**Hand-over note: tabletop greeter robot**

I visited a service company that staffs reception desks and exhibition stands and builds its own stand equipment. They want a tabletop social humanoid: a torso with a screen for a face, a head that turns and nods, and two arms with grippers. It greets visitors, talks, points and hands over a pen or badge.

**Volume and price:** 20 a year, a middle-priced product. Cost matters, but their own technicians must be able to repair it on the stand with hand tools.

**What it must do**
- Two powered neck axes and six powered axes in each arm, gripper included, because their animation software expects these.
- Head turns at least 60° each way and nods at least 20° up and down. Each arm lifts to level, forwards and sideways.
- Payload 50 g in each hand.
- It sees, hears and speaks.

**What it must fit**
- It stands free on a 250 × 250 mm patch of counter, at most 700 mm high with its arms down.
- At most 6 kg, so that one person can carry it.
- The face is the 7 inch screen they stock: module 165 × 102 mm, visible area 154 × 85 mm.
- 12 V from a mains adapter, at most 360 W.

**What it must survive**
- Full exhibition days indoors, 10 to 35 °C, with the public in reach.
- A visitor's hand resting on the head, 50 N downward, wherever the head happens to point.
- A 10° slope without toppling, both arms level and loaded.

**Stopping and service**
- One blow on a button stops all motion. Face and software keep running, and motion never resumes by itself.
- Fuses and computer can be reached without opening the upper body.

**Our side:** we are a small 3D-printing workshop with a modest machine bench. There is no money for moulds, and everything is assembled by hand.

# The design

**1. Loads first**

- I budget 0.47 kg for an arm, with its centre 0.11 m from the shoulder and the payload at 0.267 m. Held level, it needs 0.47 × 9.81 × 0.11 + 0.05 × 9.81 × 0.267 = 0.64 N m.
- A hand on the head's top, midway between pan axis and face, is worst with the head nodded 25°. The 50 N then acts 86 mm ahead of the tilt axis: 4.3 N m. The head's own weight adds an estimated 0.37 N m.
- Both shoulders stalled together put 2 × 3.4 = 6.8 N m into the body.

**2. A spine carries the load, and the shells only cover it**

A load-bearing printed shell would save parts, but opening it for a fuse would mean taking the robot apart. So a 20 × 20 mm slotted aluminium section, 343 mm long, stands on a steel floor plate and carries a shoulder beam. At 6.8 N m it sees 9 MPa (section modulus 757 mm³). Chest and base are front and rear halves that come off around it. The base's collar ends just under the chest, so each base half slides off alone.

**3. Standing free on a small patch**

The patch rules out a wide base, so weight goes low. The 205 mm floor plate, 5 mm thick, weighs about 1.25 kg of the 4.8 kg total. Without it the centre of gravity would lie about a third higher. Eight 20 mm feet on a 184 mm circle give a support radius of 92 × cos 22.5° + 10 = 95 mm in the weakest direction. Two level arms and the nodded head shift the weight by (1.28 + 0.37) N m / 47 N = 35 mm. On a 10° slope, a centre of gravity as high as 300 mm would shift another 53 mm. The sum is 88 mm.

**4. The neck tilts first, then pans**

With pan below tilt, the pan drive would need the place where spine and beam meet. I put tilt between two fixed cheeks and pan inside the head, where the screen already demands width. The price is that a head both nodded and turned also leans sideways, by up to 24° at the corner of its travel.

Travel is ±25° in tilt and ±75° in pan. The tilt servo holds 0.5 N m and stalls at 1.5 N m, so it carries the head but not a leaning visitor. A lug under the neck link therefore lands on rubber pads at both ends of tilt. With the hand on the head it presses with 4.7 N m / 24.7 mm = 190 N, about 6 MPa at the lug's root.

**5. Joints that overhang get their own bearings**

Shoulder pitch and neck pan can be held from one side only. Hung on a servo's 6 mm output, an arm held out sideways would load that shaft with 0.9 N m of tilting. Instead, a pair of 6805 bearings on an aluminium journal takes it: 0.9 N m / 7 mm = 130 N on each. At the neck the nodded head with the hand on it gives about 3.4 N m, or 490 N on each bearing and 1.9 MPa on the printed seat. A snap ring holds the bearings. The servo's horn slides on its spline, so the servo passes torque only.

**6. Most other arm joints are held on both sides**

Shoulder roll and elbow are forks, screwed to the servo's horn on one side and to an idler disc on the other. Wrist and driven finger run on the servo's rear boss. The forearm's 26 mm hub runs in the elbow housing.

Two servo sizes cover everything:

| Joint | Needs | Servo holds / stalls |
|---|---|---|
| Shoulder pitch and roll | 0.64 N m | 1.1 / 3.4 |
| Elbow | about 0.34 N m | 1.1 / 3.4 |
| Wrist and forearm roll | at most about 0.07 N m | 0.5 / 1.5 |
| Tilt, no hand on head | 0.37 N m | 0.5 / 1.5 |

The small servo could hold the elbow, but at two thirds of its rating all day. The large one runs cooler and shares the shoulder's fork.

**7. One servo closes both fingers**

A fixed finger would push the object aside, and a second servo would add weight at the worst lever. Toothed sectors, module 1.25 on pivots 20 mm apart, make the fingers mirror each other, with one pair in front and one behind.

Printed teeth set the limit. At 0.25 N m, half goes through the mesh: 12.5 N × 2.2 mm on a root 2.37 mm thick and 5 mm wide is 6 MPa, or 12 MPa if the idle finger is caught. The servo's full 1.5 N m would give 35 MPa, too much for a print. The computer must therefore write a 0.25 N m limit at every start and read it back before moving. That leaves 2.8 N a finger. With the friction of a bare print, 0.2, two parallel faces hold 1.1 N against the payload's 0.5 N. A 10 mm pen laid across them opens the faces into a wedge, 6° a side, and leaves only about 0.5 N. So a self-adhesive rubber strip, 1 mm thick, faces each fingertip. At a friction of 0.5 the pen is held with 2 × 2.8 N × (0.5 × cos 6° − sin 6°) = 2.2 N.

**8. Power, stop and leads**

- Six large servos at 2.7 A and eight small ones at 1.4 A stall at 27.4 A. The logic takes 2.4 A.
- A power board splits the servos over three outlets, each fused at 10 A.
- The stop button drops the servo relay and leaves the 5 V rail alive. A separate start button must be pressed before anything moves.
- Flat servo leads loop outside the arm joints. Leads through the joints would need hollow axes, which these servos lack. Outside loops can snag, but a technician can see and replace them.

**9. How each family is made**

- *Shells:* PLA, chest and base printed on their split planes, the head halves on face and back; walls about 3 mm, thicker in the base's skirt, 2.4 mm in the head. No mould pays at 20 a year.
- *Frame, links and hands:* PETG prints. Bearing seats are bored and grooved after printing. The fingers' pivots and dowel holes are reamed, because loose centres would spoil the tooth contact.
- *Cheek caps:* sintered PA12, for their thin snap fingers.
- *Journals:* turned aluminium 6061. *Finger bushes:* turned acetal.
- *Floor plate:* laser-cut steel, tapped and zinc plated. *Spine:* sawn and tapped.
- *Power board:* two-layer FR4.
- *Bought:* servos, bearings, snap rings, screen, camera, microphone, speaker, single-board computer, converter and switches.

**10. Order of assembly**

1. Floor plate, feet, tray, switches, boards, spine, shoulder beam.
2. One side at a time: the shoulder drive, then the arm from the shoulder outwards. Mesh the sectors in their shut position.
3. Head and neck on the bench, then onto the beam as one unit with four screws from below.
4. Speaker plate, free ends of the leads, and ties. The leads themselves are plugged in as arms and head are built, before the head's back closes.
5. Chest halves, then base halves.

For service, four screws in a base half and two at the collar free it. The rear half bares the fuses, the front half the computer.

**11. Check against the brief**

Not yet in the model that follows: the brakes and the gripper's clutch or weaker servo, called for below. They hold up its release, and so does the push on the fixing to the counter, which is still to be worked out. The power board is drawn bare: its relays and fuses are still to be laid out.

- Axes: met, 2 + 6 + 6.
- Head travel: met, ±75° and ±25°. Arms to level: met, 135° forwards and 110° sideways.
- Sight, hearing, speech: met with camera, microphone and speaker.
- Payload 50 g: met at the arm's joints by the table above. The grip on thick round objects is to be tested: bare fingertips would have no margin, 0.5 N against 0.5 N, but with their rubber facings they hold 2.2 N if the friction is 0.5. The closed fingertips stay 0.4 mm apart, so a pen or badge is held but a single sheet is not.
- Patch: met in size, 214 × 225 mm with the power plug in, without its lead; the hanging arms overhang it at the sides. Standing free is missed wherever the public can reach the robot, for the reason given below.
- Height: met, about 593 mm.
- Mass: met without the brakes, 4.8 kg estimated.
- Screen: met in size, a 165 × 102 mm module behind a 154 × 85 mm window.
- 360 W: not shown yet. Without the brakes, 29.8 A × 12 V = 358 W with everything stalled, but the stall currents are nominal and must be measured.
- 50 N on the head: to be tested. The printed sections worked out above bear it on the head's top, midway between pan axis and face, and the head sinks onto its pad. Nearer an edge or on an ear the lever is longer. But the tilt servo's shaft and rear boss take the pad's 190 N between them, and I have no rating for that. The pad's life is open too.
- 10° slope: to be tested on a tilting board with the brakes in; the calculation without them gives 88 of 95 mm.
- Stop and restart: missed in part. The circuit ends all powered motion and never restarts by itself, but a raised arm or head then sinks under its own weight. Shoulder pitch and roll, elbow and neck tilt each need a brake that closes without power, holds the table's load and slips before a caught hand is hurt; wrist, forearm roll and neck pan are to be tested without one. None of these joints has room for a brake yet, so each must be widened. The brakes' weight must fit the 7 mm left on the slope and the 1.2 kg left of 6 kg; the 2 W left of 360 W can't hold them open, so the servos' current must be limited to make room.
- Service access: met for the computer and the power board; the fuses must be laid out within reach on that board.
- Repair with hand tools: met for the servos, which come out with screwdrivers, hex keys and a pick for the snap rings. A new one must then be addressed and zeroed in software.
- 10 to 35 °C over full days: to be tested, servo heat above all. PLA shells must not be left in a hot van.
- Cost: not costed; parts and hours must be priced before release.

A weak spot I don't accept: with both arms level and the head nodded, about 5 N at the top of the head tips the robot forwards (47 N × (95 − 35) mm / 558 mm). With the arms down it takes about 8 N, and even 6 kg on the full patch would take only 13 N. The floor plate must be screwed to the counter wherever the public can reach the robot. It has four holes for 5 × 25 mm wood screws, which come in the robot's box and go in with a short screwdriver while the base halves are off. The push that screws, spine and neck must bear is to be worked out, and the buyer must be asked whether the counters may be drilled. They wanted it standing free, so this stays open until they answer.

Until the brakes are in, the arms and the head sink when power is cut. A weak spot still to be mended: the gripper teeth depend on a software limit. If it fails, a stall puts 35 MPa on a tooth, or about 70 MPa with the idle finger caught. The gripper needs a slipping clutch or a weaker servo before release.

design.py (build123d, millimetres) builds the pieces and their assembly, and ends with product, the parts list, where each made piece names the folder of its shop programs. Its other words: bodies: what moves as one, the first standing still; joins: how the copies of a body hold; joints: a tree, each at 0 in the pose drawn; stops: copies that meet at the end of a range; couples: gears, screws, belts and cables; cables: drawn only; order: each copy with the way it comes from, and how far; show: about six seconds of the product at work; yearly: how many are made in a year; spec: the ratings, loads, sizes and flows of such a product; drives: what moves each axis; tools: tool points with their payload. Part 1 of 3:

FILE: design.py
"""Tabletop social humanoid: screen head on a tilt and pan neck, two six-servo arms with geared grippers."""

import functools
import math
from collections import defaultdict, namedtuple

from build123d import *


# ---- Skeleton
SHOULDER_Z, SHOULDER_X, NECK_Z = 358, 163, 392
UPPER_ARM = 82                                   # roll axis to elbow
FOREARM_X, FOREARM_Z = -3.5, -71                 # top of the forearm, from the elbow
WRIST_Z = -34                                    # wrist axis, from the top of the forearm
FINGER_X, FINGER_Z = 10, -34.5                   # finger pivots, from the wrist axis

# ---- Pose and travel, degrees from hanging arms and a level head
TILT, PAN = 13, -12
Pose = namedtuple("Pose", "pitch roll elbow twist wrist grip")
POSES = {"left": Pose(17, 23.5, 30, -17, -2, 0), "right": Pose(19, 12, 24.5, -14, -3, 1.5)}
TRAVEL = Pose((-45, 135), (0, 110), (0, 100), (-90, 90), (-60, 60), (0, 40))
TILT_TRAVEL, PAN_TRAVEL = (-25, 25), (-75, 75)

# ---- Bus servos: horn toward +z, case toward +x; face and horn are measured from the middle plane
Servo = namedtuple("Servo", "name near far width face horn grip rows across rated peak")   # grip: print under a horn screw
LARGE = Servo("Large servo", 10, 30, 20, 18, 22.5, 2.5, (14, 28), 15.5, 1.1, 3.4)
COMPACT = Servo("Compact servo", 10, 26, 27, 13, 18.5, 2, (8, 21), 22, 0.5, 1.5)
SPLINE_TEETH, SPLINE_D, SPLINE_ROOT = 25, 5.9, 5.3           # 25T servo spline
HORN_D, HORN_T, HORN_PCD, HORN_HUB, HORN_SINK, HORN_WEB = 20, 3, 14, 6, 1.8, 0.8
BOSS_D, BOSS_GAP = 6, 0.2                        # rear boss, and how far it ends short of the horn's height
PLUG_W, PLUG_T, PLUG_IN, PLUG_OUT = 8, 4, 5, 2   # three-way plug, 2.5 mm pitch
FRICTION_FIT = 0.02
POCKET_PLAY, FACE_PLAY, RUN_PLAY = 0.2, 0.15, 0.3            # a side, a face, on a diameter
CASE_GRIP = 2.5                                  # print under a case screw
HORN_ROOM, SHAFT_WAY, PLUG_WAY = HORN_D + 1, 7, 10
HORN_PILOT, PILOT_DEPTH, HORN_HOLE = HORN_D + 0.1, 1, 2.2    # a link centres on its horn's rim; its screws bear in ISO 273 fine holes
CRADLE_D, CRADLE_SPAN, FORK_RAMP = 23.5, 100, (3, 0.8)       # the pilot in a fork, and the lead-in at its tips
FORK_PLAY = 0.3                                  # an idler disc slides back on its boss while the fork goes on, and its screws draw it out
CORE_D, LEAD_SLIT, LEAD_WAY = 1.6, 2, (6, 3)     # a core of the flat servo lead; the slit that it enters edgewise; the way that it lies in
HUB_D, HUB_GAP, BOSS_SCREW_ROOM = 12, 0.4, 8.5   # the hub that runs on a rear boss, and its gap to the case; the counterbore over it

# ---- Screws, inserts, bearing
CLEAR = {2: 2.4, 2.2: 2.5, 3: 3.4, 5: 5.5}
HEAD_ROOM = {2: 4.6, 3: 6.8, 5: 10.5}
INSERT_L, PILOT, CSK_D, CSK_L = 4, 1.9, 4.4, 8
DOWEL_D, DOWEL_L, DOWEL_BOSS = 3, 8, 9           # ISO 2338 pins locate the shells' halves and the neck
BEARING_BORE, BEARING_D, BEARING_W = 25, 37, 7   # 6805
RING_SPLIT, BALL_D, RACEWAY_R = 28.8, 3.5, 1.8
BEARINGS = 2                                     # side by side, they take the tilting moment: 0.9 N m at a shoulder is 130 N on each
BEARING_STACK = BEARINGS * BEARING_W
BEARING_LAND, SEAT_D, SEAT_ROOM = 28.5, 43, 34   # shoulder under the inner ring; housing; inside of its shoulder
# The bearings take the thrust both ways: the outer rings lie between the seat's shoulder and a snap ring, the inner rings between the journal's flange and the link.
# A pull of 50 N is 0.7 MPa on the ring's groove, a push 0.3 MPa on the shoulder. These three horns have no centre screw: they slide on their splines and pass torque only.
SEAT_BORE, JOURNAL_D = BEARING_D + 0.02, BEARING_BORE + 0.01   # H7, bored after printing; k5, turned from bar
SPLINE_FLOAT = 0.5                               # such a horn stands off the shaft's end, with 2.9 mm of spline in mesh: 56 MPa at a stall
RING_W, RING_T, RING_GAP, GROOVE_D, GROOVE_W = 2.3, 1.5, 6, 38.2, 1.6   # snap ring SB 37 and its groove
FLANGE_D, FLANGE_T, RELIEF_W, RELIEF_D = 27, 1.5, 0.8, 24.6  # the journal's flange, and the relief beside it
JOURNAL_BORE, PEG_L, JOURNAL_GRIP = 7, 3, 2.5    # the link centres in the journal by a peg; metal under a horn screw
JOURNAL_PCD, JOURNAL_HOLE = 17, 3.2              # four M3 hold the link, in ISO 273 fine holes: 3.4 N m is 100 N on each
JOURNAL_BITE, JOURNAL_THREAD, JOURNAL_DRILLED, M3_CORE = 5, 7.5, 10, 2.5   # depth of screw, thread and tap drill
BRACKET_SCREW_L, HUB_SCREW_L = 12, 20
FLANGE_TOP = FLANGE_T - PILOT_DEPTH              # from the face that bears on the horn
JOURNAL_TOP = FLANGE_TOP + BEARING_STACK
SEAT_FLOOR, SEAT_TOP = SPLINE_FLOAT + FLANGE_TOP, SPLINE_FLOAT + JOURNAL_TOP   # from a servo's horn height
SEAT_MOUTH = SEAT_TOP + 3.5
LEAD_IN, RECESS_LEAD = 0.5, 0.3
FOAM_T, FOAM_SET = 2, 1.4                        # foam pads, free and squeezed by 30 %

# ---- Base. Rows: height, half width, half depth, fullness (2 is an ellipse)
WALL, EDGE_ROUND = 3, 0.6
FOOT_D, FOOT_H, FLOOR_T, TRAY_T = 20, 4, 5, 3
FLOOR_TOP = FOOT_H + FLOOR_T
TRAY_TOP = FLOOR_TOP + TRAY_T
SKIRT = [(4, 106, 110, 2), (13, 107, 112, 2), (25, 105.5, 110, 2), (39, 101, 104, 2.05), (55, 94, 91, 2.15), (70, 88, 77, 2.25), (85, 83.5, 66, 2.35), (100, 81.5, 63, 2.35), (114, 81, 62, 2.35)]
COLLAR = [(80, 78, 61, 2.35), (95, 77, 58.5, 2.35), (112, 76.5, 57, 2.35), (131.5, 76.5, 57, 2.35)]   # it ends under the chest: each half slides off alone, for fuses and computer
BASE_ROOM = [(3, 103, 107, 2), (13, 103.2, 107.4, 2), (25, 102, 106, 2), (39, 97.6, 100.4, 2.05), (55, 90.4, 86.8, 2.15), (70, 82, 71, 2.25), (84, 75.4, 58, 2.35), (97, 73.8, 55.2, 2.35), (112, 73.5, 54, 2.35), (141, 73.5, 54, 2.35)]
LEDGE = [(0, 107), (12, 104), (26, 95), (44, 88), (75, 87)]   # depth and height of the step between skirt and collar
LEDGE_ROUND, LEDGE_BLEND = 3, 1.5                # its outer edge, and its blend into the collar
VENT_D, VENT_ROWS = 4.5, ((127, range(33, 90, 10)), (116, range(45, 90, 12)))   # height, degrees from the front
SHELL_SCREW_Z, SHELL_GRIP, RECESS_D = 36, 6, 10
FRONT_LUG, SIDE_LUG, REAR_LUG = (26.5, 88), (86, 25), (56, 70)
LUG_W, LUG_T = 12, 9
COLLAR_SCREW, BASE_DOWELS = (69.5, 106), [(82, 68)]          # x and z; they join the halves
PANEL_Y, PANEL_T, PANEL_W, PANEL_Z = 85, 3, 80, 29           # switch panel
ROCKER_X, START_X, INLET_X = -27, -9.5, 17
FLOOR_D, TRAY_D = 205, 198
ROCKER, START_D, STOP_D = (19, 12.7), 12, 16     # bodies of rocker switch, start button and stop button
INLET, INLET_MOUTH, INLET_FLANGE, INLET_PITCH = (16, 8.5), (13.6, 6.4, 8), (34, 16, 2), 25   # XT60E-M panel socket
STOP_Y, STOP_Z, STOP_LEAN = 82, 69, 50           # the stop button stands free on the rear slope, and is struck toward the table
STOP_HEAD, STOP_PAD, STOP_NUT_ROOM = (32, 22), (33, 4), 27   # across and high
PANEL_HEEL = (8, 5)                              # wedge behind the panel, against the push of the plug
FOOT_CIRCLE, FEET = 184, 8                       # wide enough for a 10 degree slope with both arms loaded and level
TRAY_SCREWS = [(x, y) for u, y in ((60, -60), (86, 0), (40, 66)) for x in (-u, u)]
COUNTER_SCREWS = [(x, y) for u, y in ((80, -44), (47, 78)) for x in (-u, u)]   # 5 mm wood screws hold the robot to the counter; their heads bear on the steel
AIR_SLOTS, AIR_SLOT = [(x, -50) for x in range(-15, 36, 10)], (34, 5)
BOARD_Z, BOARD_T = TRAY_TOP + 6, 1.6
SPINE, SPINE_BORE, SPINE_TOP, SOCKET_TOP = 20, 4.2, 352, 45  # 20 x 20 slot 6 section
SPINE_L, SPINE_THREAD = SPINE_TOP - FLOOR_TOP, 16
SLOT_LIP, SLOT_NUT = 1.8, (10, 10, 4)            # the slot's lip; width, length and thickness of an M5 nut for slot 6
TIE_Z, TIE_ROOM = (110, 230), 5                  # cable ties on the spine, and the room for leads under them

# ---- Boards: size, and the places of their holes
COMPUTER, COMPUTER_HOLES = (85, 56), [(x, y) for x in (-39, 19) for y in (-24.5, 24.5)]   # Raspberry Pi, M2.5 at 58 x 49
HUB, HUB_HOLES, HUB_HOLE_D, HUB_CORNER = (80, 60), [(x, y) for x in (-36, 36) for y in (-26, 26)], 2.7, 2
HUB_SOCKETS = {"supply": (12, 18.6), "rocker": (32.5, 15), "converter": (34, -3), "right": (-20, -24), "left": (-4, -24), "torso": (12, -24),
               "bus": (26, -24.5), "stop": (-32.75, 17), "start": (-33, 10), "state": (-34.75, -17.5)}   # their middles; all plug in from above
MODULES = {"Converter": ((46, 26), (53, 38, BOARD_Z)), "Amplifier": ((30, 22), (61, 7, BOARD_Z)),
           "Bus adapter": ((34, 30), (8, 36, BOARD_Z + 22))}   # on tall posts: its plugs pass over hub and converter
MODULE_EDGE = 3
Plug = namedtuple("Plug", "nose body")           # width, thickness and length of each
DATA_PLUGS = {"USB plug": Plug((12, 4.5, 9), (15, 7.5, 20)), "USB-C plug": Plug((8.2, 2.4, 6.5), (11, 6, 16)), "HDMI plug": Plug((5.8, 2.2, 6), (10, 6, 16))}

# ---- Chest. Rows: height, half width, half depth, fullness, depth of the breast, its radius across
CHEST = [(132, 83, 62, 2.3, 82, 600), (168, 89.5, 65.5, 2.15, 76, 600), (215, 96.5, 68, 2, 69.5, 600), (245, 103, 68, 2, 65.5, 600), (272, 109, 68, 2, 61, 560), (300, 115, 68, 2, 55.5, 400),
         (322, 112, 67, 2, 51, 280), (345, 100, 62, 2, 46.5, 250), (360, 87, 54, 2, 42, 250), (369, 76, 45, 2, 38, 250), (376, 66, 32, 2, 31, 250), (381, 56, 14, 2, 20, 250)]
CREASE = 4                                       # blend of the breast's edge
DOME = [(51, 354, 372, 8), (55, 340, 381, 19), (62, 325, 388, 30), (75, 308, 394.5, 42), (89, 301, 397.5, 46), (105, 301, 398, 45), (118, 305.5, 397, 42), (128, 312, 394.5, 38), (137, 321, 390, 32.5), (143, 330, 385, 26.5)]   # x, z from, z to, half depth
DOME_RIM = [(0, 122), (30, 126), (60, 134.5), (90, 139.5), (120, 140), (150, 140), (180, 140)]   # degrees from the top, x
DOME_BLEND, ARM_HOLE_D = 8, 57
NECK_HOLE = ((359, 37.5, 17), (384, 42, 76))     # height, half width, half depth: it flares, square to the wall
GRILLE_Z, GRILLE = 274, ((0, 21.5, [0]), (26.3, 14.5, range(0, 360, 60)), (48, 10.5, [0, *range(80, 360, 40)]))   # radius, hole, degrees from the top
BADGE_AT, BADGE, BANNER, BADGE_RISE = (45, 318), (54, 56), (62, 13), 0.8
COVER_SCREWS = [(x, z) for u, z in ((70, 162), (94, 278)) for x in (-u, u)]
CHEST_DOWELS = [(92, 215), (92, 392)]
COLUMN_D, COVER_GRIP = 11, 4

# ---- Shoulder beam, speaker; heights from the shoulder axis, but SPEAKER_Z and BAFFLE_BOTTOM from the table
PITCH_HORN_X = 109
BEAM_END = PITCH_HORN_X - LARGE.horn + LARGE.face
BEAM_Y, BEAM_TOP, BEAM_BOTTOM, BEAM_EAR = 24, 6, -40, 24
BEAM_FRONT_X, BEAM_BACK_X, BEAM_SCREW_Z = 42, 54, -15
SLOT_SCREW_Z, SLOT_GRIP, WASHER_T = (-14, -32), 10, 1        # two screws draw the spine against the back of its socket
MOUNT_T, MOUNT_SCREWS = 4, [(y, z) for y in (-19, 19) for z in (19, -35)]
CLIP_Y, CLIP_Z = 27, -9                          # the mount has a clip on each edge: on either shoulder the rear one holds the arm's lead ahead of its slack loop
SPEAKER_Z, SPEAKER_D, SPEAKER_RIM, SPEAKER_DEPTH, SPEAKER_PCD = 283, 72, 2.6, 23, 82
BAFFLE_T, BAFFLE_W, BAFFLE_BOTTOM, BAFFLE_RING, CLAMP_T = 4, 124, 198, 6.6, 3
BAFFLE_SCREWS = [(x, z) for x in (-18, 18) for z in (-34, -10)]

# ---- Neck; heights from the tilt axis
LINK_W, LINK_R, LINK_TOP, PAN_CAP_TOP = 38, 21.5, 26.5, 33
LINK_SCREWS, LINK_SCREW_Z = [(-11.5, -17.9), (11.5, 17.9)], 1.5
LINK_ROUND, LINK_GROOVE_W, LINK_ARCH, LINK_SCREW_SEAT = 1.5, 10, 4.5, 6.2
BLOCK_W, BLOCK_TOP, CHEEK_R, CHEEK_T, CHEEK_ROUND = 41, -9, 24.5, 15.5, 12
BLOCK_BOTTOM = SHOULDER_Z + BEAM_TOP - NECK_Z
NECK_SCREW = (29.5, 12)                          # head and neck go on as one: two screws rise through the beam into each cheek
BLOCK_DOWEL_X, CHEEK_DOWEL = 14, (19, -23.5)
# Without power the head sinks until a lug under the link lands on a rubber pad: 0.37 N m is 15 N there, the servo's stall 62 N
TILT_LUG, TILT_PAD, TILT_PAD_Z = (10, 8, 27), (10, 6, 3), -24.7
CHEEK_SCREW, CHEEK_GRIP, CAP_BORE, CAP_D, CAP_T, CAP_PLUG = (20.3, -16), 6, 18.6, 20, 1.6, 11.5
CAP_BARB, CAP_BARB_Z, CAP_WALL = 0.45, -10, 0.9    # the caps snap into a groove, and are prised out over a ramp
NOTCH_PITCH, NOTCHES = 2.5, range(-4, 9)         # along one edge of the link

# ---- Head; heights from the tilt axis
HEAD_W, HEAD_BOTTOM, HEAD_TOP, HEAD_WAIST = 214, 34, 166, 97
HEAD_SIDE_R, HEAD_TOP_R, HEAD_CORNERS = 190, 440, (29, 22)
FACE_Y, HEAD_BACK_Y, FACE_ROUND, BACK_ROUND, HEAD_WALL = -35, 28, 8, 18, 2.4
WINDOW, WINDOW_Z, WINDOW_BEVEL = (154, 85), 94, 0.8
SCREEN, SCREEN_Z, SCREEN_T, SCREEN_BOARD = (165, 102), 95, 6, (120, 66, 7)   # 7 inch module
SCREEN_Y = FACE_Y + HEAD_WALL
CARRIER_Y, CARRIER_T = SCREEN_Y + SCREEN_T, 11
SCREEN_FLOAT, SCREEN_PAD, SCREEN_PAD_X, CAMERA_PAD = 0.4, (6, 60), 77, (12, 7)   # screen and camera are held through foam
CARRIER_SCREWS = [(x, z) for x in (-90, 90) for z in (84, 116)]
HEAD_SCREWS = [(x, z) for u, z in ((92, 66), (89, 134)) for x in (-u, u)]
HEAD_DOWELS = [(102, HEAD_WAIST)]
EAR_X, EAR_BASE, EAR_W, EAR_POINT, EAR_TIP_R, EAR_BULGE = 67.5, 147, 57, 204, 12, 6
EAR_FRONT, EAR_BACK, EAR_ROUND, EAR_BLEND = -30, 11, 10, 4
CAMERA_Z, CAMERA_D = 174, 15
CAMERA_BOARD, CAMERA_BACK, CAMERA_SCREW_X = 18, -16, 14
PAN_HORN_Z = 60
PAN_MOUNT_W, PAN_WALL = 104, 6
PAN_RIM_BEVEL = 1.2                              # the bearings' housing stays clear of the head's rounded back
PAN_MOUNT_SCREWS, PAN_FOOT_SCREWS = [(x, 56) for x in (-46, -34, 34, 46)], [(x, 40) for x in (-46, -34, 34, 46)]   # into the carrier, into the shell
LEAD_SLOTS, MICROPHONE_AT = ((27, 9), (54, 8)), (-66, -8)   # x and width of the slots under the head

# ---- Arm
ARM_W, ARM_Y, FORK_Y = 27, 22, 26                # width; half depth of a link and of the fork over it
BRACKET_END, BRACKET_ROOT, BRACKET_H = -9, -33, (32, 54)
SCOOP_Z, TAPER_Z, UPPER_END, ARM_BEVEL = (-17, -36), -60, -90, 0.8
FORK_FLOOR, ELBOW_CREASE, ELBOW_X, ELBOW_ROUND = -23, -32, (-15.5, 25), 2.5
ELBOW_ROWS = [(-32, -15.5, 25, 26, 2.5), (-44, -19, 22.5, 24.5, 9), (-57, -23, 18.5, 22, 17.5), (-70, -24.5, 17.5, 21, 20.5)]   # z, x from, x to, half depth, corner
BRACKET_LEAD = (7, 21.5, 18.5, -21)              # the lead's way: y, z at the root, z and x where it comes out
TWIST_Z, ELBOW_WINDOW = -42, 22
FOREARM_D, FOREARM_END, FOREARM_HUB_D, SEAM = 42, -44, 26, 1
FOREARM_SPLIT, FOREARM_SCREW = 10, (11, 14.5, -4.5)           # the cover on the boss side, and its two screws
PLATE_T, PLATE_JOG, PLATE_X, PALM_W, PALM_END, PALM_SCREW = 3.5, (-15, -20), (-17, 13), 17, -55, (5, -51.3)
JOG_ROUND, PALM_ROUND = 4, 3.5
PLATE_ROOM = 10                                  # the forearm's flats under the hand's plates end this far above the wrist axis
# Fingers: x outward and z from their pivot
# Stub teeth with round roots; the horn screws' heads lie on the sector's face, and their holes leave 1 mm to each root.
# The gripper works under the servo's torque limit of 0.25 N m, 2.8 N a finger: 6 MPa at a tooth's root, 12 with the idle finger caught.
# The printed teeth don't bear the servo's full 1.5 N m, so the computer writes that limit at every start, and reads it back before it lets the servo move.
MODULE, TEETH, BACKLASH, SECTOR_T = 1.25, 16, 0.3, 5
PRESSURE_ANGLE, ROOT_ROUND = 28, 0.4
PITCH_R = MODULE * TEETH / 2
TIP_R, ROOT_R = PITCH_R + 0.9 * MODULE, PITCH_R - 1.08 * MODULE
JAW_SCREW, KNUCKLE_R, KNUCKLE_GRIP = (3.5, -24.5), 4.5, 3.5
JAW_PIN, PIN_D, PIN_L, PIN_OUT = (4.3, -19.2), 2, 6, 2.5     # a steel dowel takes the jaw's moment on to the rear mesh
PIN_PRESS, PIN_SLIDE, PIN_ROOM = 1.99, 2.02, 0.6             # its holes are reamed, tight in the jaw and close in the sector, and run on past its ends
JAW_TIP, JAW_MOUTH, JAW_TIP_Y, JAW_LEG = -55.5, -35, 6.5, 5
FACING = (13, 19, 1)                             # rubber on each fingertip: a bare print holds a 10 mm pen with only 0.5 N
JAW_FACE = 0.2 - FINGER_X + FACING[2]            # the printed face under it; the closed facings stay 0.4 apart
JAW_TIES = ((-2.6, 12.8, -39), (-3.6, 10.6, -44))   # screws that join the halves: horn side, boss side
JAW_TIE_L, KNUCKLE_SCREW_L = 19, 13              # a knuckle's screw stands out on the inside of the jaw's leg
LEG_ROUND, JAW_ROUND = 3.5, 1.2                  # the end of that leg, and the back of the fingertip
# Every hole between the two pivots is reamed or drilled to size: with all play taken up the centres open by 0.15, and the contact ratio stays at 1.1
IDLE_BORE, BOSS_BORE, FITTED_HOLE = 6, BOSS_D + 0.1, 2.1     # on the bush, on the servo's boss, on the M2 screws of horn and case
BUSH_D, BUSH_L, BUSH_FLANGE_D, BUSH_FLANGE_T, BUSH_BORE, BUSH_CHAMFER = IDLE_BORE - 0.05, 3.5, 8, 1.5, 2.25, 0.3
BUSH_FLANGE_ROOM, BUSH_SHOULDER = BUSH_FLANGE_D + 0.5, BUSH_L - 0.2

X, Y, Z = Vector(1, 0, 0), Vector(0, 1, 0), Vector(0, 0, 1)
CUT = Mode.SUBTRACT
STANDING = (Align.CENTER, Align.CENTER, Align.MIN)


# ---- Places and common features

def at(x, y, z, up=Z, along=None):
    """A place whose z axis points up."""
    return Plane((x, y, z), x_dir=along, z_dir=up).location


def polar(radius, degrees):
    return radius * math.cos(math.radians(degrees)), radius * math.sin(math.radians(degrees))


def block(x0, x1, y0, y1, z0, z1, mode=Mode.ADD, place=Location()):
    with Locations(place * Pos((x0 + x1) / 2, (y0 + y1) / 2, (z0 + z1) / 2)):
        Box(abs(x1 - x0), abs(y1 - y0), abs(z1 - z0), mode=mode)


def rounds(places, d, z0, z1, mode=Mode.ADD):
    """A cylinder along the z axis of each place."""
    with Locations(*[p * Pos(0, 0, min(z0, z1)) for p in places]):
        Cylinder(d / 2, abs(z1 - z0), align=STANDING, mode=mode)


def lead_in(place, d, size=LEAD_IN):
    """The chamfer at the mouth of a bore that runs down from the place."""
    with Locations(place * Pos(0, 0, -size)):
        Cone(d / 2, d / 2 + 2 * size, 2 * size, align=STANDING, mode=CUT)


def screw_holes(places, size, grip, room=0, room_d=None, d=None):
    """A clearance hole under each screw's head, and a counterbore over it."""
    rounds(places, d or CLEAR[size], -grip - 0.2, 0.2, CUT)
    if room:
        rounds(places, room_d or HEAD_ROOM[size], 0, room, CUT)


def countersinks(places, grip, room=1):
    rounds(places, CLEAR[2.2], -grip - 0.2, 0, CUT)
    with Locations(*[p * Pos(0, 0, -CSK_D / 2 + 0.5) for p in places]):
        Cone(0.5, CSK_D / 2, CSK_D / 2 - 0.5, align=STANDING, mode=CUT)
    rounds(places, CSK_D, 0, room, CUT)


def under(places, depth):
    return [p * Pos(0, 0, -depth) for p in places]


def insert_holes(places, size=3, depth=7):
    rounds(places, size + 1, -depth, 0, CUT)


def dowel_holes(places):
    rounds(places, DOWEL_D + POCKET_PLAY, -DOWEL_L / 2 - 0.3, 0, CUT)
    for place in places:
        lead_in(place, DOWEL_D + POCKET_PLAY, 0.3)


def facing(places):
    return [p * Rot(180, 0, 0) for p in places]


def on_seam(spots, side=-1):
    """Places on the split plane, left and right, that look out of the front (side -1) or rear half."""
    return [at(s * x, 0, z, Y * -side) for x, z in spots for s in (-1, 1)]


def horn_screws(servo, place, side=1, extra=0):
    """The four screws on a horn (side 1) or an idler disc (side -1)."""
    return [place * at(*polar(HORN_PCD / 2, a), side * (servo.horn + servo.grip + extra), Z * side) for a in range(0, 360, 90)]


def horn_holes(servo, place, room=0, sides=(1,), extra=0, d=HORN_HOLE):
    """Close holes for the horn screws, and a counterbore over each."""
    heads = [p for side in sides for p in horn_screws(servo, place, side, extra)]
    rounds(heads, d, -servo.grip - extra - 0.2, 0.2, CUT)
    if room:
        rounds(heads, HEAD_ROOM[2], 0, room, CUT)


def horn_recess(face):
    """The pilot in the end of a hub, over the rim of the horn whose face lies there."""
    rounds([face], HORN_PILOT, -PILOT_DEPTH, 0, CUT)
    lead_in(face * at(0, 0, -PILOT_DEPTH, -Z), HORN_PILOT, RECESS_LEAD)


def case_screws(servo, place, sides=(1, -1)):
    return [place * at(x, y * servo.across / 2, side * (servo.face + CASE_GRIP), Z * side) for side in sides for x in servo.rows for y in (-1, 1)]


def sockets(servo):
    """The three bus sockets of a servo, each looking out of the case."""
    end = at(-servo.near, 0, -servo.face + 8, -X, Y)
    if servo is LARGE:
        return [at(6, side * servo.width / 2, -10, Y * side, X) for side in (1, -1)] + [end]
    return [at(x, 0, -servo.face, -Z, Y) for x in (13, 18.5)] + [end]


def servo_pocket(servo, place, near=0, far=0):
    """The room for a servo's case, run on past its near or far end."""
    y, z = servo.width / 2 + POCKET_PLAY, servo.face + FACE_PLAY
    block(-servo.near - POCKET_PLAY - near, servo.far + POCKET_PLAY + far, -y, y, -z, z, CUT, place)


def pocket_mouth(servo, place, x, out, size=LEAD_IN):
    """The lead-in of a servo's pocket, whose mouth lies at x and looks toward +x (out 1) or -x."""
    w, h = servo.width + 2 * POCKET_PLAY, 2 * (servo.face + FACE_PLAY)
    loft([Face.make_rect(w + more, h + more, Plane(place * at(x + out * step, 0, 0, X, Y))) for step, more in ((-size, 0), (size, 4 * size))], mode=CUT)


def horn_ways(servo, place, depth=12):
    """The room for horn and idler on both faces, open toward the near end."""
    reach = servo.face + depth
    rounds([place], HORN_ROOM, -reach, reach, CUT)
    block(-30, 0, -HORN_ROOM / 2, HORN_ROOM / 2, -reach, reach, CUT, place)


def bearing_housing(servo, place):
    """On a mount's plate: the bearings' seat with the snap ring's groove and, bored in line with it, the hole that centres the servo by its horn."""
    seat, groove, mouth = (servo.horn + z for z in (SEAT_FLOOR, SEAT_TOP, SEAT_MOUTH))
    rounds([place], SEAT_D, servo.face, mouth)
    rounds([place], SEAT_BORE, seat, mouth, CUT)
    rounds([place], GROOVE_D, groove, groove + GROOVE_W, CUT)
    rounds([place], SEAT_ROOM, servo.horn - HORN_T / 2, seat, CUT)
    rounds([place], HORN_PILOT, servo.face, seat, CUT)
    lead_in(place * Pos(0, 0, mouth), SEAT_BORE)
    lead_in(place * at(0, 0, servo.face, -Z), HORN_PILOT)
    screw_holes(case_screws(servo, place, [1]), 2, CASE_GRIP, 30)


JOURNAL_TAPS = [Pos(*polar(JOURNAL_PCD / 2, a), JOURNAL_TOP) for a in range(45, 360, 90)]


def journal_screws(servo, place, length):
    """The heads of the four screws that hold a link on its journal."""
    return [place * Pos(0, 0, servo.horn + SPLINE_FLOAT + length - JOURNAL_BITE) * p for p in JOURNAL_TAPS]


def journal_land(servo, place, root):
    """A link's boss, from its root at that height over the horn: it bears on journal and inner ring, and has a peg for the journal's bore."""
    face = servo.horn + SEAT_TOP
    for d, tip, foot in ((BEARING_LAND, face, servo.horn + root), (JOURNAL_BORE - POCKET_PLAY, face - PEG_L, face)):
        rounds([place], d, tip + LEAD_IN, foot)
        with Locations(place * Pos(0, 0, tip)):
            Cone(d / 2 - LEAD_IN, d / 2, LEAD_IN, align=STANDING)


def journal_holes(servo, place, length):
    heads = journal_screws(servo, place, length)
    rounds(heads, JOURNAL_HOLE, JOURNAL_BITE - length, 0, CUT)
    rounds(heads, HEAD_ROOM[3], 0, 5, CUT)


# Where each servo lies in the piece that holds it
PITCH_SERVO = at(PITCH_HORN_X - LARGE.horn, 0, 0, X, -Z)
ROLL_SERVO = at(0, 0, 0, -Y, -X)
ELBOW_SERVO = at(0, 0, -UPPER_ARM, Y, Z)
TWIST_SERVO = at(FOREARM_X, 0, TWIST_Z, -Z, X)
WRIST_SERVO = at(0, 0, WRIST_Z, -Y, Z)
GRIP_SERVO = at(FINGER_X, 0, FINGER_Z, -Y, -X)
TILT_SERVO = at(0, 0, 0, -X, Z)
PAN_SERVO = at(0, 0, PAN_HORN_Z + COMPACT.horn, -Z, X)
ACROSS = at(0, 0, 0, -Y, X)                      # a fore-and-aft axis through a piece's origin


# ---- Sculpted bodies

def even(rows, count):
    """Rows at even steps, on curves that pass through the given ones and never overshoot them."""
    steps = [math.hypot(b[0] - a[0], max(abs(v - u) for u, v in zip(a[1:4], b[1:4]))) for a, b in zip(rows, rows[1:])]
    rates = [[(v - u) / h for u, v in zip(a, b)] for a, b, h in zip(rows, rows[1:], steps)]
    slopes = [rates[0], *([2 * p * q / (p + q) if p * q > 0 else 0 for p, q in zip(a, b)] for a, b in zip(rates, rates[1:])), rates[-1]]
    out = []
    for i in range(count):
        s, k = i * sum(steps) / (count - 1), 0
        while k < len(steps) - 1 and s > steps[k]:
            s, k = s - steps[k], k + 1
        t, h = s / steps[k], steps[k]
        out.append([(1 + 2 * t) * (1 - t) ** 2 * a + t * (1 - t) ** 2 * h * p + t * t * (3 - 2 * t) * b + t * t * (t - 1) * h * q
                    for a, b, p, q in zip(rows[k], rows[k + 1], slopes[k], slopes[k + 1])])
    return out


def oval(t, a, b, n):
    """The point at angle t on an oval of fullness n."""
    r = (abs(math.cos(t)) ** n + abs(math.sin(t)) ** n) ** (-1 / n)
    return a * r * math.cos(t), b * r * math.sin(t)


def half_section(point, side, count=12):
    """A face that stands on the split plane y = 0; point(t) runs round it from 0 to 180 degrees."""
    points = [Vector(point(math.pi * k / count)) for k in range(count + 1)]
    lead = abs(points[1].Y) * (math.pi / count) / math.sin(math.pi / count)
    arc = Edge.make_spline(points, [Y * (side * lead), Y * (-side * lead)], parameters=list(range(count + 1)), scale=False)
    return Face(Wire([arc, Edge.make_line(points[-1], points[0])]))


def oval_body(rows, side, count=14):
    """The front (side -1) or rear (side 1) half of an upright oval body."""
    with BuildPart() as body:
        loft([half_section(lambda t: (*oval(t, a, side * b, n), z), side) for z, a, b, n in even(rows, count)])
    return body.part


@functools.cache
def trunk(wall=0.0):
    """The front half of the trunk: an oval that widens upward, flattened by the sloping breast."""
    def point(t, z, a, b, n, breast, radius):
        rise = (z - CHEST[0][0]) / (CHEST[-1][0] - CHEST[0][0])
        x, y = oval(t, a - 1.1 * wall, b - wall, n)
        flat = breast - wall - x * x / (2 * radius)
        blend = max(CREASE - abs(y - flat), 0) ** 2 / (4 * CREASE)
        return x, blend - min(y, flat), z - wall * (0.3 + 0.7 * rise ** 6)

    with BuildPart() as body:
        loft([half_section(lambda t: point(t, *row), -1, 28) for row in even(CHEST, 30)])
    return body.part


@functools.cache
def chest_body(wall=0.0):
    """The front half of the trunk with both shoulder domes; with a wall, the room inside."""
    rows = DOME
    if wall:
        lean = [math.hypot(1, (b[3] - a[3]) / (b[0] - a[0])) for a, b in zip(DOME, DOME[2:] + DOME[-1:])]
        rows = [(x + (x == DOME[-1][0]), z0 + wall * k, z1 - wall * k, d - wall * k) for (x, z0, z1, d), k in zip(DOME[1:], lean)]
    with BuildPart() as body:
        loft([half_section(lambda t: (x, -d * math.sin(t), (z0 + z1) / 2 + (z1 - z0) / 2 * math.cos(t)), -1) for x, z0, z1, d in even(rows, 14)])
        mirror(about=Plane.YZ)
        add(trunk(wall))
        if not wall:
            fillet([e for e in body.edges() if e.center().Y < -20 and 50 < abs(e.center().X) < 100 and e.center().Z > SPEAKER_Z], DOME_BLEND)
    return body.part


def sided(front, side):
    """The back is the front's mirror image."""
    return front if side < 0 else front.mirror(Plane.XZ)


# ---- Base shell

COLLAR_SCREWS = [p * Pos(0, 0, COVER_GRIP) for p in on_seam([COLLAR_SCREW])]
STOP_AT = Pos(0, STOP_Y, STOP_Z) * Rot(-STOP_LEAN, 0, 0)


def base_screws(side):
    """The screws of one half of the base shell, on the faces of the tray's lugs."""
    x, y = FRONT_LUG if side < 0 else REAR_LUG
    ends = [at(s * x, side * (y + SHELL_GRIP), SHELL_SCREW_Z, Y * side) for s in (-1, 1)]
    return ends + [at(s * (SIDE_LUG[0] + SHELL_GRIP), side * SIDE_LUG[1], SHELL_SCREW_Z, X * s) for s in (-1, 1)]


def base_half(side):
    with BuildPart() as room:
        add(oval_body(BASE_ROOM, side, 18))
        rounds(base_screws(side), RECESS_D + 4, -SHELL_GRIP, 30, CUT)
        fillet(room.edges(Select.NEW).filter_by(GeomType.BSPLINE), 1)
        rounds(on_seam([COLLAR_SCREW], side), COLUMN_D, -60, 0, CUT)
        rounds(on_seam(BASE_DOWELS, side), DOWEL_BOSS, -60, 0, CUT)
        if side > 0:
            block(-PANEL_W / 2 + 2, PANEL_W / 2 - 2, PANEL_Y + 0.4, 130, PANEL_Z - 16, PANEL_Z + 16, CUT)
    with BuildPart() as shell:
        add(oval_body(SKIRT, side))
        with BuildSketch(Plane.YZ):              # the step under the collar
            with BuildLine():
                step = Spline(*[(-y, z) for y, z in LEDGE[:0:-1]], *LEDGE)
                Polyline(step @ 1, (LEDGE[-1][0], 130), (-LEDGE[-1][0], 130), step @ 0)
            make_face()
        extrude(amount=100, both=True, mode=CUT)
        fillet([e for e in shell.edges(Select.NEW) if abs(e.center().Y) > 1], LEDGE_ROUND)
        add(oval_body(COLLAR, side, 6))
        fillet([e for e in shell.edges(Select.NEW) if abs(e.center().Y) > 1], LEDGE_BLEND)
        add(room.part, mode=CUT)
        screw_holes(base_screws(side), 3, SHELL_GRIP, 30, RECESS_D)
        fillet(shell.edges(Select.NEW).filter_by(GeomType.BSPLINE), EDGE_ROUND)
        _, a, b, n = COLLAR[-1]
        vents = [(*oval(math.radians(90 + s * t), a, side * b, n), z) for z, turns in VENT_ROWS for t in turns for s in (-1, 1)]
        rounds([at(x, y, z, Vector(x / a ** 2, y / b ** 2, 0)) for x, y, z in vents], VENT_D, -6, 3, CUT)
        dowel_holes(on_seam(BASE_DOWELS, side))
        if side < 0:
            insert_holes(under(COLLAR_SCREWS, COVER_GRIP))
        else:
            screw_holes(COLLAR_SCREWS, 3, COVER_GRIP, 60)
            fillet(shell.edges(Select.NEW).filter_by(GeomType.BSPLINE), EDGE_ROUND)
            rounds([STOP_AT], STOP_PAD[0], -2 * STOP_PAD[1], 0)
            rounds([STOP_AT], STOP_NUT_ROOM, -4 * STOP_PAD[1], -STOP_PAD[1], CUT)
            rounds([STOP_AT], STOP_D + RUN_PLAY, -STOP_PAD[1], 0, CUT)
            with BuildSketch(Plane.XZ.offset(-PANEL_Y + 1)):   # window to the switch panel
                with Locations((0, PANEL_Z)):
                    RectangleRounded(PANEL_W - 9, 27, 4)
            extrude(amount=-40, mode=CUT)
            fillet(shell.edges(Select.NEW).filter_by(GeomType.BSPLINE), EDGE_ROUND)
    return shell.part


def make_base_front():
    return base_half(-1)


def make_base_back():
    return base_half(1)


# ---- Chest shell

CHEST_SCREWS = [at(x, COVER_GRIP, z, Y) for x, z in COVER_SCREWS]
BEAM_FRONT_SCREWS = [at(s * BEAM_FRONT_X, -BEAM_Y + COVER_GRIP, SHOULDER_Z + BEAM_SCREW_Z, Y) for s in (-1, 1)]
BEAM_BACK_SCREWS = [at(s * BEAM_BACK_X, BEAM_Y + COVER_GRIP, SHOULDER_Z + BEAM_SCREW_Z, Y) for s in (-1, 1)]


def beyond_rims(inset=0):
    """What lies outside the domes' rims, which lean back at the top to let the arms rise."""
    def ring(radius):
        points = [(x - inset, -v, SHOULDER_Z + u) for turn, x in DOME_RIM for u, v in [polar(radius, turn)]]
        return Edge.make_spline(points + [(x, -y, z) for x, y, z in points[-2:0:-1]], periodic=True, parameters=list(range(2 * len(points) - 1)))

    left = Solid.extrude(Face.make_surface_from_curves(ring(ARM_HOLE_D / 2 - 8), ring(ARM_HOLE_D / 2 + 14)), X * 30)
    return [left, left.mirror(Plane.YZ)]


def chest_half(side):
    columns = under(CHEST_SCREWS + (BEAM_FRONT_SCREWS if side < 0 else BEAM_BACK_SCREWS), COVER_GRIP)
    with BuildPart() as room:
        add(sided(chest_body(WALL), side))
        rounds(columns, COLUMN_D, 0, side * 80, CUT)
        rounds(on_seam(CHEST_DOWELS, side), DOWEL_BOSS, -60, 0, CUT)
        add(beyond_rims(WALL), mode=CUT)         # leaves a lip round each arm
    with BuildPart() as shell:
        add(sided(chest_body(), side))
        if side < 0:
            add(badge())
        add(room.part, mode=CUT)
        loft([half_section(lambda t: (*oval(t, a, side * b, 2), z), side) for z, a, b in NECK_HOLE], mode=CUT)
        add(beyond_rims(), mode=CUT)
        rounds([at(s * PITCH_HORN_X, 0, SHOULDER_Z, X * s) for s in (-1, 1)], ARM_HOLE_D, 0, 40, CUT)
        dowel_holes(on_seam(CHEST_DOWELS, side))
        if side < 0:
            for radius, d, turns in GRILLE:
                rounds([at(u, 0, GRILLE_Z + v, -Y) for v, u in (polar(radius, t) for t in turns)], d, 30, 80, CUT)
            insert_holes(columns)
        else:
            screw_holes(CHEST_SCREWS + BEAM_BACK_SCREWS, 3, COVER_GRIP, 70)
            fillet(shell.edges(Select.NEW).filter_by(GeomType.BSPLINE), EDGE_ROUND)
    return shell.part


def badge():
    """The blank plaque on the left breast."""
    with BuildPart() as plaque:
        with BuildSketch(Plane.XZ.offset(20)):
            with Locations(BADGE_AT):
                w, h = BADGE[0] / 2, BADGE[1] / 2
                Polygon((w, 0), (0, h), (-w, 0), (0, -h), align=None)
                fillet(vertices(), 3)
                w, h = BANNER[0] / 2, BANNER[1] / 2
                Polygon(*[(x, z - 2) for x, z in ((w, 0), (w - 4, h), (4 - w, h), (-w, 0), (4 - w, -h), (w - 4, -h))], align=None)
        extrude(amount=60)
        add(trunk().moved(Pos(0, -BADGE_RISE, 0)), mode=Mode.INTERSECT)
    return plaque.part


def make_chest_front():
    return chest_half(-1)


def make_chest_back():
    return chest_half(1)


# ---- Head shell

def head_outline(inset):
    with BuildSketch(Plane.XZ) as outline:
        with Locations((0, HEAD_TOP - HEAD_TOP_R)):
            Circle(HEAD_TOP_R - inset)
        for s in (-1, 1):
            with Locations((s * (HEAD_W / 2 - HEAD_SIDE_R), HEAD_WAIST)):
                Circle(HEAD_SIDE_R - inset, mode=Mode.INTERSECT)
        with Locations((0, HEAD_BOTTOM + inset)):
            Rectangle(2 * HEAD_W, 2 * HEAD_TOP, align=(Align.CENTER, Align.MIN), mode=Mode.INTERSECT)
        fillet(outline.vertices().sort_by(Axis.Y)[:2], HEAD_CORNERS[0] - inset)
        fillet([v for v in outline.vertices() if v.Y > HEAD_WAIST + 20 and abs(v.X) > 50], HEAD_CORNERS[1] - inset)
    return outline.sketch


def ear_outline(inset):
    with BuildSketch(Plane.XZ) as outline:
        half, rise = EAR_W / 2, EAR_POINT - EAR_BASE
        with BuildLine():
            SagittaArc((EAR_X - half, EAR_BASE), (EAR_X, EAR_POINT), EAR_BULGE)
            SagittaArc((EAR_X, EAR_POINT), (EAR_X + half, EAR_BASE), EAR_BULGE)
            Line((EAR_X + half, EAR_BASE), (EAR_X - half, EAR_BASE))
        make_face()
        fillet(outline.vertices().sort_by(Axis.Y)[-1], EAR_TIP_R)
        if inset:
            offset(amount=-inset, kind=Kind.INTERSECTION)
    return outline.sketch


def head_body(side, inset=0.0):
    """Half the head with its ears; with an inset, the room inside."""
    depth, edge, ear_depth = (FACE_Y, FACE_ROUND, EAR_FRONT) if side < 0 else (HEAD_BACK_Y, BACK_ROUND, EAR_BACK)
    with BuildPart() as ears:
        extrude(ear_outline(inset), abs(ear_depth) - inset, Y * side)
        rim = ears.faces().sort_by(Axis(Vector(), Y * side))[-1].edges()
        fillet(rim.filter_by(GeomType.CIRCLE), EAR_ROUND - inset)
        mirror(about=Plane.YZ)
    with BuildPart() as body:
        extrude(head_outline(inset), abs(depth) - inset, Y * side)
        fillet(body.faces().sort_by(Axis(Vector(), Y * side))[-1].edges(), edge - inset)
        add(ears.part)
        if not inset:
            fillet([e for e in body.edges(Select.NEW) if abs(e.center().Y) > 0.1], EAR_BLEND)
    return body.part


HEAD_COVER_SCREWS = [at(x, COVER_GRIP, z, Y) for x, z in HEAD_SCREWS]
SCREEN_SCREWS = [at(x, CARRIER_Y + CARRIER_T, z, Y) for x, z in CARRIER_SCREWS]
CAMERA_SCREWS = [at(EAR_X + s * CAMERA_SCREW_X, CAMERA_BACK + CLAMP_T, CAMERA_Z - 4, Y) for s in (-1, 1)]
PAN_SCREWS, PAN_FEET = ([at(x, CARRIER_Y + CARRIER_T + PAN_WALL, z, Y) for x, z in spots] for spots in (PAN_MOUNT_SCREWS, PAN_FOOT_SCREWS))


def head_half(side):
    with BuildPart() as room:
        add(head_body(side, HEAD_WALL))
        rounds(under(HEAD_COVER_SCREWS, COVER_GRIP), COLUMN_D - (side < 0) * 2, 0, side * 40, CUT)
        rounds(on_seam(HEAD_DOWELS, side), DOWEL_BOSS, -40, 0, CUT)
        if side < 0:                             # pads beside the screen, its stops, the pan mount's seats, the camera's posts
            for s in (-1, 1):
                block(s * (SCREEN[0] / 2 + POCKET_PLAY), s * 96, FACE_Y, CARRIER_Y, 78, 122, CUT)
                block(s * 30, s * 50, FACE_Y, CARRIER_Y - 1, SCREEN_Z + SCREEN[1] / 2 + POCKET_PLAY, SCREEN_Z + SCREEN[1] / 2 + 3, CUT)
                block(s * 28, s * PAN_MOUNT_W / 2, FACE_Y, CARRIER_Y + CARRIER_T, HEAD_BOTTOM, SCREEN_Z - SCREEN[1] / 2 - POCKET_PLAY, CUT)
            rounds(under(CAMERA_SCREWS, CLAMP_T), 6, -20, 0, CUT)
    with BuildPart() as shell:
        add(head_body(side))
        add(room.part, mode=CUT)
        rounds([Pos(0, 0, HEAD_BOTTOM)], BEARING_LAND + 2, -1, HEAD_WALL + 2, CUT)
        dowel_holes(on_seam(HEAD_DOWELS, side))
        if side < 0:
            with BuildSketch(Plane.XZ.offset(-SCREEN_Y)):
                with Locations((0, WINDOW_Z)):
                    RectangleRounded(*WINDOW, 1.5)
            extrude(amount=HEAD_WALL, mode=CUT)
            chamfer(shell.faces().sort_by(Axis.Y)[0].inner_wires()[0].edges(), WINDOW_BEVEL)
            rounds([at(EAR_X, EAR_FRONT, CAMERA_Z, Y)], CAMERA_D + RUN_PLAY, -1, HEAD_WALL + 1, CUT)
            rounds([Pos(*MICROPHONE_AT, HEAD_BOTTOM)], 3, -1, HEAD_WALL + 1, CUT)
            insert_holes(under(HEAD_COVER_SCREWS, COVER_GRIP) + under(PAN_FEET, PAN_WALL))
            insert_holes(under(SCREEN_SCREWS, CARRIER_T), depth=SCREEN_T)
            rounds(under(CAMERA_SCREWS, CLAMP_T), PILOT, -7, 0, CUT)
        else:
            screw_holes(HEAD_COVER_SCREWS, 3, COVER_GRIP, 30)
            for x, w in LEAD_SLOTS:
                block(x - w / 2, x + w / 2, 0, 19, HEAD_BOTTOM - 1, HEAD_BOTTOM + 8, CUT)
            with BuildSketch(Plane.XZ.offset(-HEAD_BACK_Y)):   # air slots
                with Locations((0, 118)):
                    with GridLocations(10, 1, 9, 1):
                        SlotOverall(36, 3.5, rotation=90)
            extrude(amount=HEAD_WALL, mode=CUT)
    return shell.part


def make_head_front():
    return head_half(-1)


def make_head_back():
    return head_half(1)


# ---- Frame inside base and chest

COMPUTER_AT = Pos(7.5, -50, BOARD_Z) * Rot(0, 0, 180)
HUB_AT = Pos(-46, 20, BOARD_Z) * Rot(0, 0, 90)
BOARD_SCREWS = [p * Pos(x, y, BOARD_T) for p, holes in ((COMPUTER_AT, COMPUTER_HOLES), (HUB_AT, HUB_HOLES)) for x, y in holes]
ROCKER_AT, START_AT, INLET_AT = (at(x, PANEL_Y, PANEL_Z, Y, along) for x, along in ((ROCKER_X, Z), (START_X, Z), (INLET_X, X)))
INLET_HOLES = [Pos(s * INLET_PITCH / 2, 0) for s in (-1, 1)]


def module_holes(name):
    (length, width), _ = MODULES[name]
    return [(s * (length / 2 - MODULE_EDGE), s * (width / 2 - MODULE_EDGE)) for s in (-1, 1)]


def module_screws(name):
    return [Pos(*MODULES[name][1]) * Pos(x, y, BOARD_T) for x, y in module_holes(name)]


def make_floor_plate():
    with BuildPart() as plate:
        with BuildSketch():
            Circle(FLOOR_D / 2)
            Circle(CLEAR[5] / 2, mode=CUT)
            with Locations(*TRAY_SCREWS):
                Circle(3 / 2, mode=CUT)          # M3
            with Locations(*COUNTER_SCREWS):
                Circle(CLEAR[5] / 2, mode=CUT)
            with Locations(*AIR_SLOTS):
                SlotOverall(*AIR_SLOT, rotation=90, mode=CUT)
        extrude(amount=FLOOR_T)
    return plate.part

def make_base_tray():
    lugs = under(base_screws(-1) + base_screws(1), SHELL_GRIP)
    modules = under([p for name in MODULES for p in module_screws(name)], BOARD_T)
    with BuildPart() as tray:
        with BuildSketch(Plane.XY.offset(FLOOR_TOP)):
            Circle(TRAY_D / 2)
            with Locations(*COUNTER_SCREWS):
                Circle(HEAD_ROOM[5] / 2, mode=CUT)
            with Locations(*TRAY_SCREWS):
                Circle(CLEAR[3] / 2, mode=CUT)
            with Locations(*AIR_SLOTS):
                SlotOverall(*AIR_SLOT, rotation=90, mode=CUT)
        extrude(amount=TRAY_T)
        for lug in lugs:
            upright = at(*lug.position, Plane(lug).z_dir, Z)
            block(FLOOR_TOP - SHELL_SCREW_Z, LUG_W / 2, -LUG_W / 2, LUG_W / 2, -LUG_T, 0, place=upright)
        block(-PANEL_W / 2, PANEL_W / 2, PANEL_Y - PANEL_T, PANEL_Y, FLOOR_TOP, PANEL_Z + 15)
        for s in (-1, 1):
            block(s * (PANEL_W / 2 - 3), s * PANEL_W / 2, PANEL_Y - 10, PANEL_Y, FLOOR_TOP, PANEL_Z + 15)
        with BuildSketch(Plane.YZ):
            Polygon((PANEL_Y - PANEL_T - PANEL_HEEL[0], TRAY_TOP), (PANEL_Y - PANEL_T, TRAY_TOP), (PANEL_Y - PANEL_T, TRAY_TOP + PANEL_HEEL[1]), align=None)
        extrude(amount=PANEL_W / 2, both=True)
        half = SPINE / 2 + POCKET_PLAY
        block(-half - 4, half + 4, -half - 4, half + 4, FLOOR_TOP, SOCKET_TOP)
        block(-half, half, -half, half, FLOOR_TOP, SOCKET_TOP, CUT)
        chamfer(tray.faces().sort_by(Axis.Z)[-1].inner_wires()[0].edges(), 1)
        for post in under(BOARD_SCREWS, BOARD_T) + modules:
            rounds([post], 7 if post.position.Z < BOARD_Z + 1 else 9, TRAY_TOP - post.position.Z, 0)
        rounds([INLET_AT * p for p in INLET_HOLES], 7.5, -INSERT_L - 1, 0)
        insert_holes(lugs)
        insert_holes(under(BOARD_SCREWS, BOARD_T) + [INLET_AT * p for p in INLET_HOLES], 2.5, 6)
        rounds(modules, PILOT, -6.5, 0, CUT)
        for body, place in ((ROCKER, ROCKER_AT), (INLET, INLET_AT)):
            x, y = ((size + RUN_PLAY) / 2 for size in body)
            block(-x, x, -y, y, -PANEL_T, 0, CUT, place)
        rounds([START_AT], START_D + RUN_PLAY, -PANEL_T, 0, CUT)
    return tray.part


def spine_section():
    """A 20 x 20 aluminium section with four 6 mm slots."""
    h = SPINE / 2
    slot = [(h, -3), (h - SLOT_LIP, -3), (h - SLOT_LIP, -5.5), (h - 3.4, -5.5), (h - 6, -2.9), (h - 6, 2.9), (h - 3.4, 5.5), (h - SLOT_LIP, 5.5), (h - SLOT_LIP, 3), (h, 3), (h, h)]
    return [p for turn in (lambda u, v: (u, v), lambda u, v: (-v, u), lambda u, v: (-u, -v), lambda u, v: (v, -u)) for p in (turn(*q) for q in slot)]


def make_spine():
    with BuildPart() as spine:
        with BuildSketch():
            Polygon(*spine_section(), align=None)
            Circle(SPINE_BORE / 2, mode=CUT)
        extrude(amount=SPINE_L)
        rounds([Pos(0, 0, 0), at(0, 0, SPINE_L, -Z)], 5, 0, SPINE_THREAD, CUT)   # M5
    return spine.part


BEAM_AT = Pos(0, 0, SHOULDER_Z)
SIDES = {"left": Location(), "right": Rot(0, 0, 180)}
PITCH_MOUNT_SCREWS = [at(BEAM_END + MOUNT_T, y, z, X) for y, z in MOUNT_SCREWS]
SPEAKER_PLATE_SCREWS = [at(x, -BEAM_Y - BAFFLE_T, z, -Y) for x, z in BAFFLE_SCREWS]
CHEEK_FOOT_SCREWS = [at(NECK_SCREW[0], s * NECK_SCREW[1], BLOCK_BOTTOM - COVER_GRIP, -Z) for s in (-1, 1)]
NECK_SCREWS = [side * p for side in SIDES.values() for p in CHEEK_FOOT_SCREWS]
NECK_DOWELS = [Pos(s * BLOCK_DOWEL_X, 0, BLOCK_BOTTOM) for s in (-1, 1)]
SPINE_WASHER, SLOT_WASHERS = Pos(0, 0, BEAM_TOP - 4), [at(0, SPINE / 2 + SLOT_GRIP, z, Y, X) for z in SLOT_SCREW_Z]


def make_shoulder_beam():
    to_beam = BEAM_AT.inverse()
    with BuildPart() as beam:
        with BuildSketch(Plane.XZ):
            half = [(BEAM_END, BEAM_BOTTOM), (BEAM_END, BEAM_EAR), (BEAM_END - 18, BEAM_EAR), (BEAM_END - 44, BEAM_TOP + 6), (BEAM_END - 48, BEAM_TOP)]
            Polygon(*half, *[(-x, z) for x, z in half[::-1]], align=None)
        extrude(amount=BEAM_Y, both=True)
        half = SPINE / 2 + POCKET_PLAY
        block(-half, half, -half - POCKET_PLAY, SPINE / 2, BEAM_BOTTOM, SPINE_TOP - SHOULDER_Z, CUT)   # closed all round: 6.8 N m is 3 MPa on its walls
        chamfer(beam.faces().sort_by(Axis.Z)[0].inner_wires()[0].edges(), 1)
        screw_holes([SPINE_WASHER, *SLOT_WASHERS], 5, SLOT_GRIP, 5)
        dowel_holes([to_beam * Pos(0, 0, NECK_Z) * p for p in NECK_DOWELS])
        for s in (-1, 1):
            floor = s * (BEAM_END - LARGE.face - LARGE.horn - 1)
            block(floor, s * BEAM_END, -BEAM_Y, LARGE.width / 2 + POCKET_PLAY, -LARGE.far - POCKET_PLAY, LARGE.near + POCKET_PLAY, CUT)
            block(s * 70, s * 98, 0, BEAM_Y, -22, 2, CUT)          # window to the rear socket
            for y in (-1, 1):                    # clear of the crease under each dome
                block(s * 50, s * 72, y * (BEAM_Y - 6), y * BEAM_Y, BEAM_TOP, BEAM_EAR, CUT)
            block(s * 24, s * 35, -BEAM_Y, BEAM_Y, -34, -3, CUT)
        insert_holes(under([side * p for side in SIDES.values() for p in PITCH_MOUNT_SCREWS], MOUNT_T))
        insert_holes(under(SPEAKER_PLATE_SCREWS, BAFFLE_T))
        insert_holes(under([to_beam * p for p in BEAM_BACK_SCREWS], COVER_GRIP))
        screw_holes([to_beam * Pos(0, 0, NECK_Z) * p for p in NECK_SCREWS], 3, COVER_GRIP, BEAM_TOP - BEAM_BOTTOM)
        screw_holes([to_beam * p for p in BEAM_FRONT_SCREWS], 3, COVER_GRIP, 2 * BEAM_Y)
    return beam.part


def make_pitch_mount():
    with BuildPart() as mount:
        with BuildSketch(Plane.YZ.offset(BEAM_END)):
            with Locations((0, (BEAM_EAR + BEAM_BOTTOM) / 2)):
                RectangleRounded(2 * BEAM_Y, BEAM_EAR - BEAM_BOTTOM, 5)
        extrude(amount=MOUNT_T)
        for s in (-1, 1):
            clip = Pos(BEAM_END, s * CLIP_Y, CLIP_Z)
            block(0, MOUNT_T, s * (BEAM_Y - CLIP_Y), s * 4, -7, 6, place=clip)
            block(0, MOUNT_T, -LEAD_SLIT / 2, LEAD_SLIT / 2, -LEAD_WAY[0] / 2, LEAD_WAY[0] / 2, CUT, clip)
            block(0, MOUNT_T, 0.1 - CORE_D / 2, CORE_D / 2 - 0.1, 0, 6, CUT, clip)
        bearing_housing(LARGE, PITCH_SERVO)
        screw_holes(PITCH_MOUNT_SCREWS, 3, MOUNT_T)
    return mount.part


def make_journal():
    """It carries the bearings of a shoulder pitch or of the neck pan, between horn and link; z = 0 bears on the horn."""
    with BuildPart() as journal:
        with BuildSketch(Plane.XZ):
            bore, flange, relief, seat = (d / 2 for d in (JOURNAL_BORE, FLANGE_D, RELIEF_D, JOURNAL_D))
            Polygon((bore, -PILOT_DEPTH), (flange, -PILOT_DEPTH), (flange, FLANGE_TOP), (relief, FLANGE_TOP), (relief, FLANGE_TOP + RELIEF_W), (seat, FLANGE_TOP + RELIEF_W),
                    (seat, JOURNAL_TOP - LEAD_IN), (seat - LEAD_IN, JOURNAL_TOP), (bore, JOURNAL_TOP), align=None)
        revolve(axis=Axis.Z)
        horn_recess(Location())
        lead_in(Pos(0, 0, JOURNAL_TOP), JOURNAL_BORE, RECESS_LEAD)
        rounds(HORN_HOLES, HORN_HOLE, 0, JOURNAL_GRIP, CUT)
        rounds(HORN_HOLES, HEAD_ROOM[2], JOURNAL_GRIP, JOURNAL_TOP, CUT)
        rounds(JOURNAL_TAPS, M3_CORE, -JOURNAL_DRILLED, 0, CUT)
        rounds(JOURNAL_TAPS, 3, -JOURNAL_THREAD, 0, CUT)   # M3
    return journal.part


SPEAKER_AT = at(0, -BEAM_Y - BAFFLE_T - BAFFLE_RING, SPEAKER_Z - SHOULDER_Z, -Y, X)
SPEAKER_SEAT = SPEAKER_RIM + FOAM_SET            # rim and gasket
SPEAKER_SCREWS = [SPEAKER_AT * Pos(*polar(SPEAKER_PCD / 2, a), SPEAKER_SEAT + CLAMP_T) for a in range(45, 360, 90)]


def make_speaker_plate():
    low, high = BAFFLE_BOTTOM - SHOULDER_Z, SPEAKER_Z - SHOULDER_Z
    with BuildPart() as plate:
        with BuildSketch(Plane.XZ.offset(BEAM_Y)):
            half = [(36, low), (BAFFLE_W / 2, high - 35), (BAFFLE_W / 2, BEAM_BOTTOM - 4), (34, BEAM_BOTTOM + 12), (23, BEAM_BOTTOM + 12), (23, -5)]
            Polygon(*half, *[(-x, z) for x, z in half[::-1]], align=None)
            fillet(vertices(), 3)
        extrude(amount=BAFFLE_T)
        rounds([SPEAKER_AT], SPEAKER_D + 5, -BAFFLE_RING, SPEAKER_SEAT)
        rounds(under(SPEAKER_SCREWS, CLAMP_T), 9, -BAFFLE_RING - SPEAKER_SEAT, 0)
        rounds([SPEAKER_AT], SPEAKER_D + 2 * POCKET_PLAY, 0, SPEAKER_SEAT, CUT)
        rounds([SPEAKER_AT], SPEAKER_D - 8, -BAFFLE_RING - BAFFLE_T, 0, CUT)
        lead_in(SPEAKER_AT * Pos(0, 0, SPEAKER_SEAT), SPEAKER_D + 2 * POCKET_PLAY)
        insert_holes(under(SPEAKER_SCREWS, CLAMP_T))
        screw_holes(SPEAKER_PLATE_SCREWS, 3, BAFFLE_T)
    return plate.part


def make_speaker_clamp():
    with BuildPart() as ring:
        with BuildSketch():
            Circle(SPEAKER_D / 2 + 2.5)
            with PolarLocations(SPEAKER_PCD / 2, 4, 45):
                Circle(4.5)
                Circle(CLEAR[3] / 2, mode=CUT)
            Circle(SPEAKER_D / 2 - 3.5, mode=CUT)
        extrude(amount=CLAMP_T)
    return ring.part
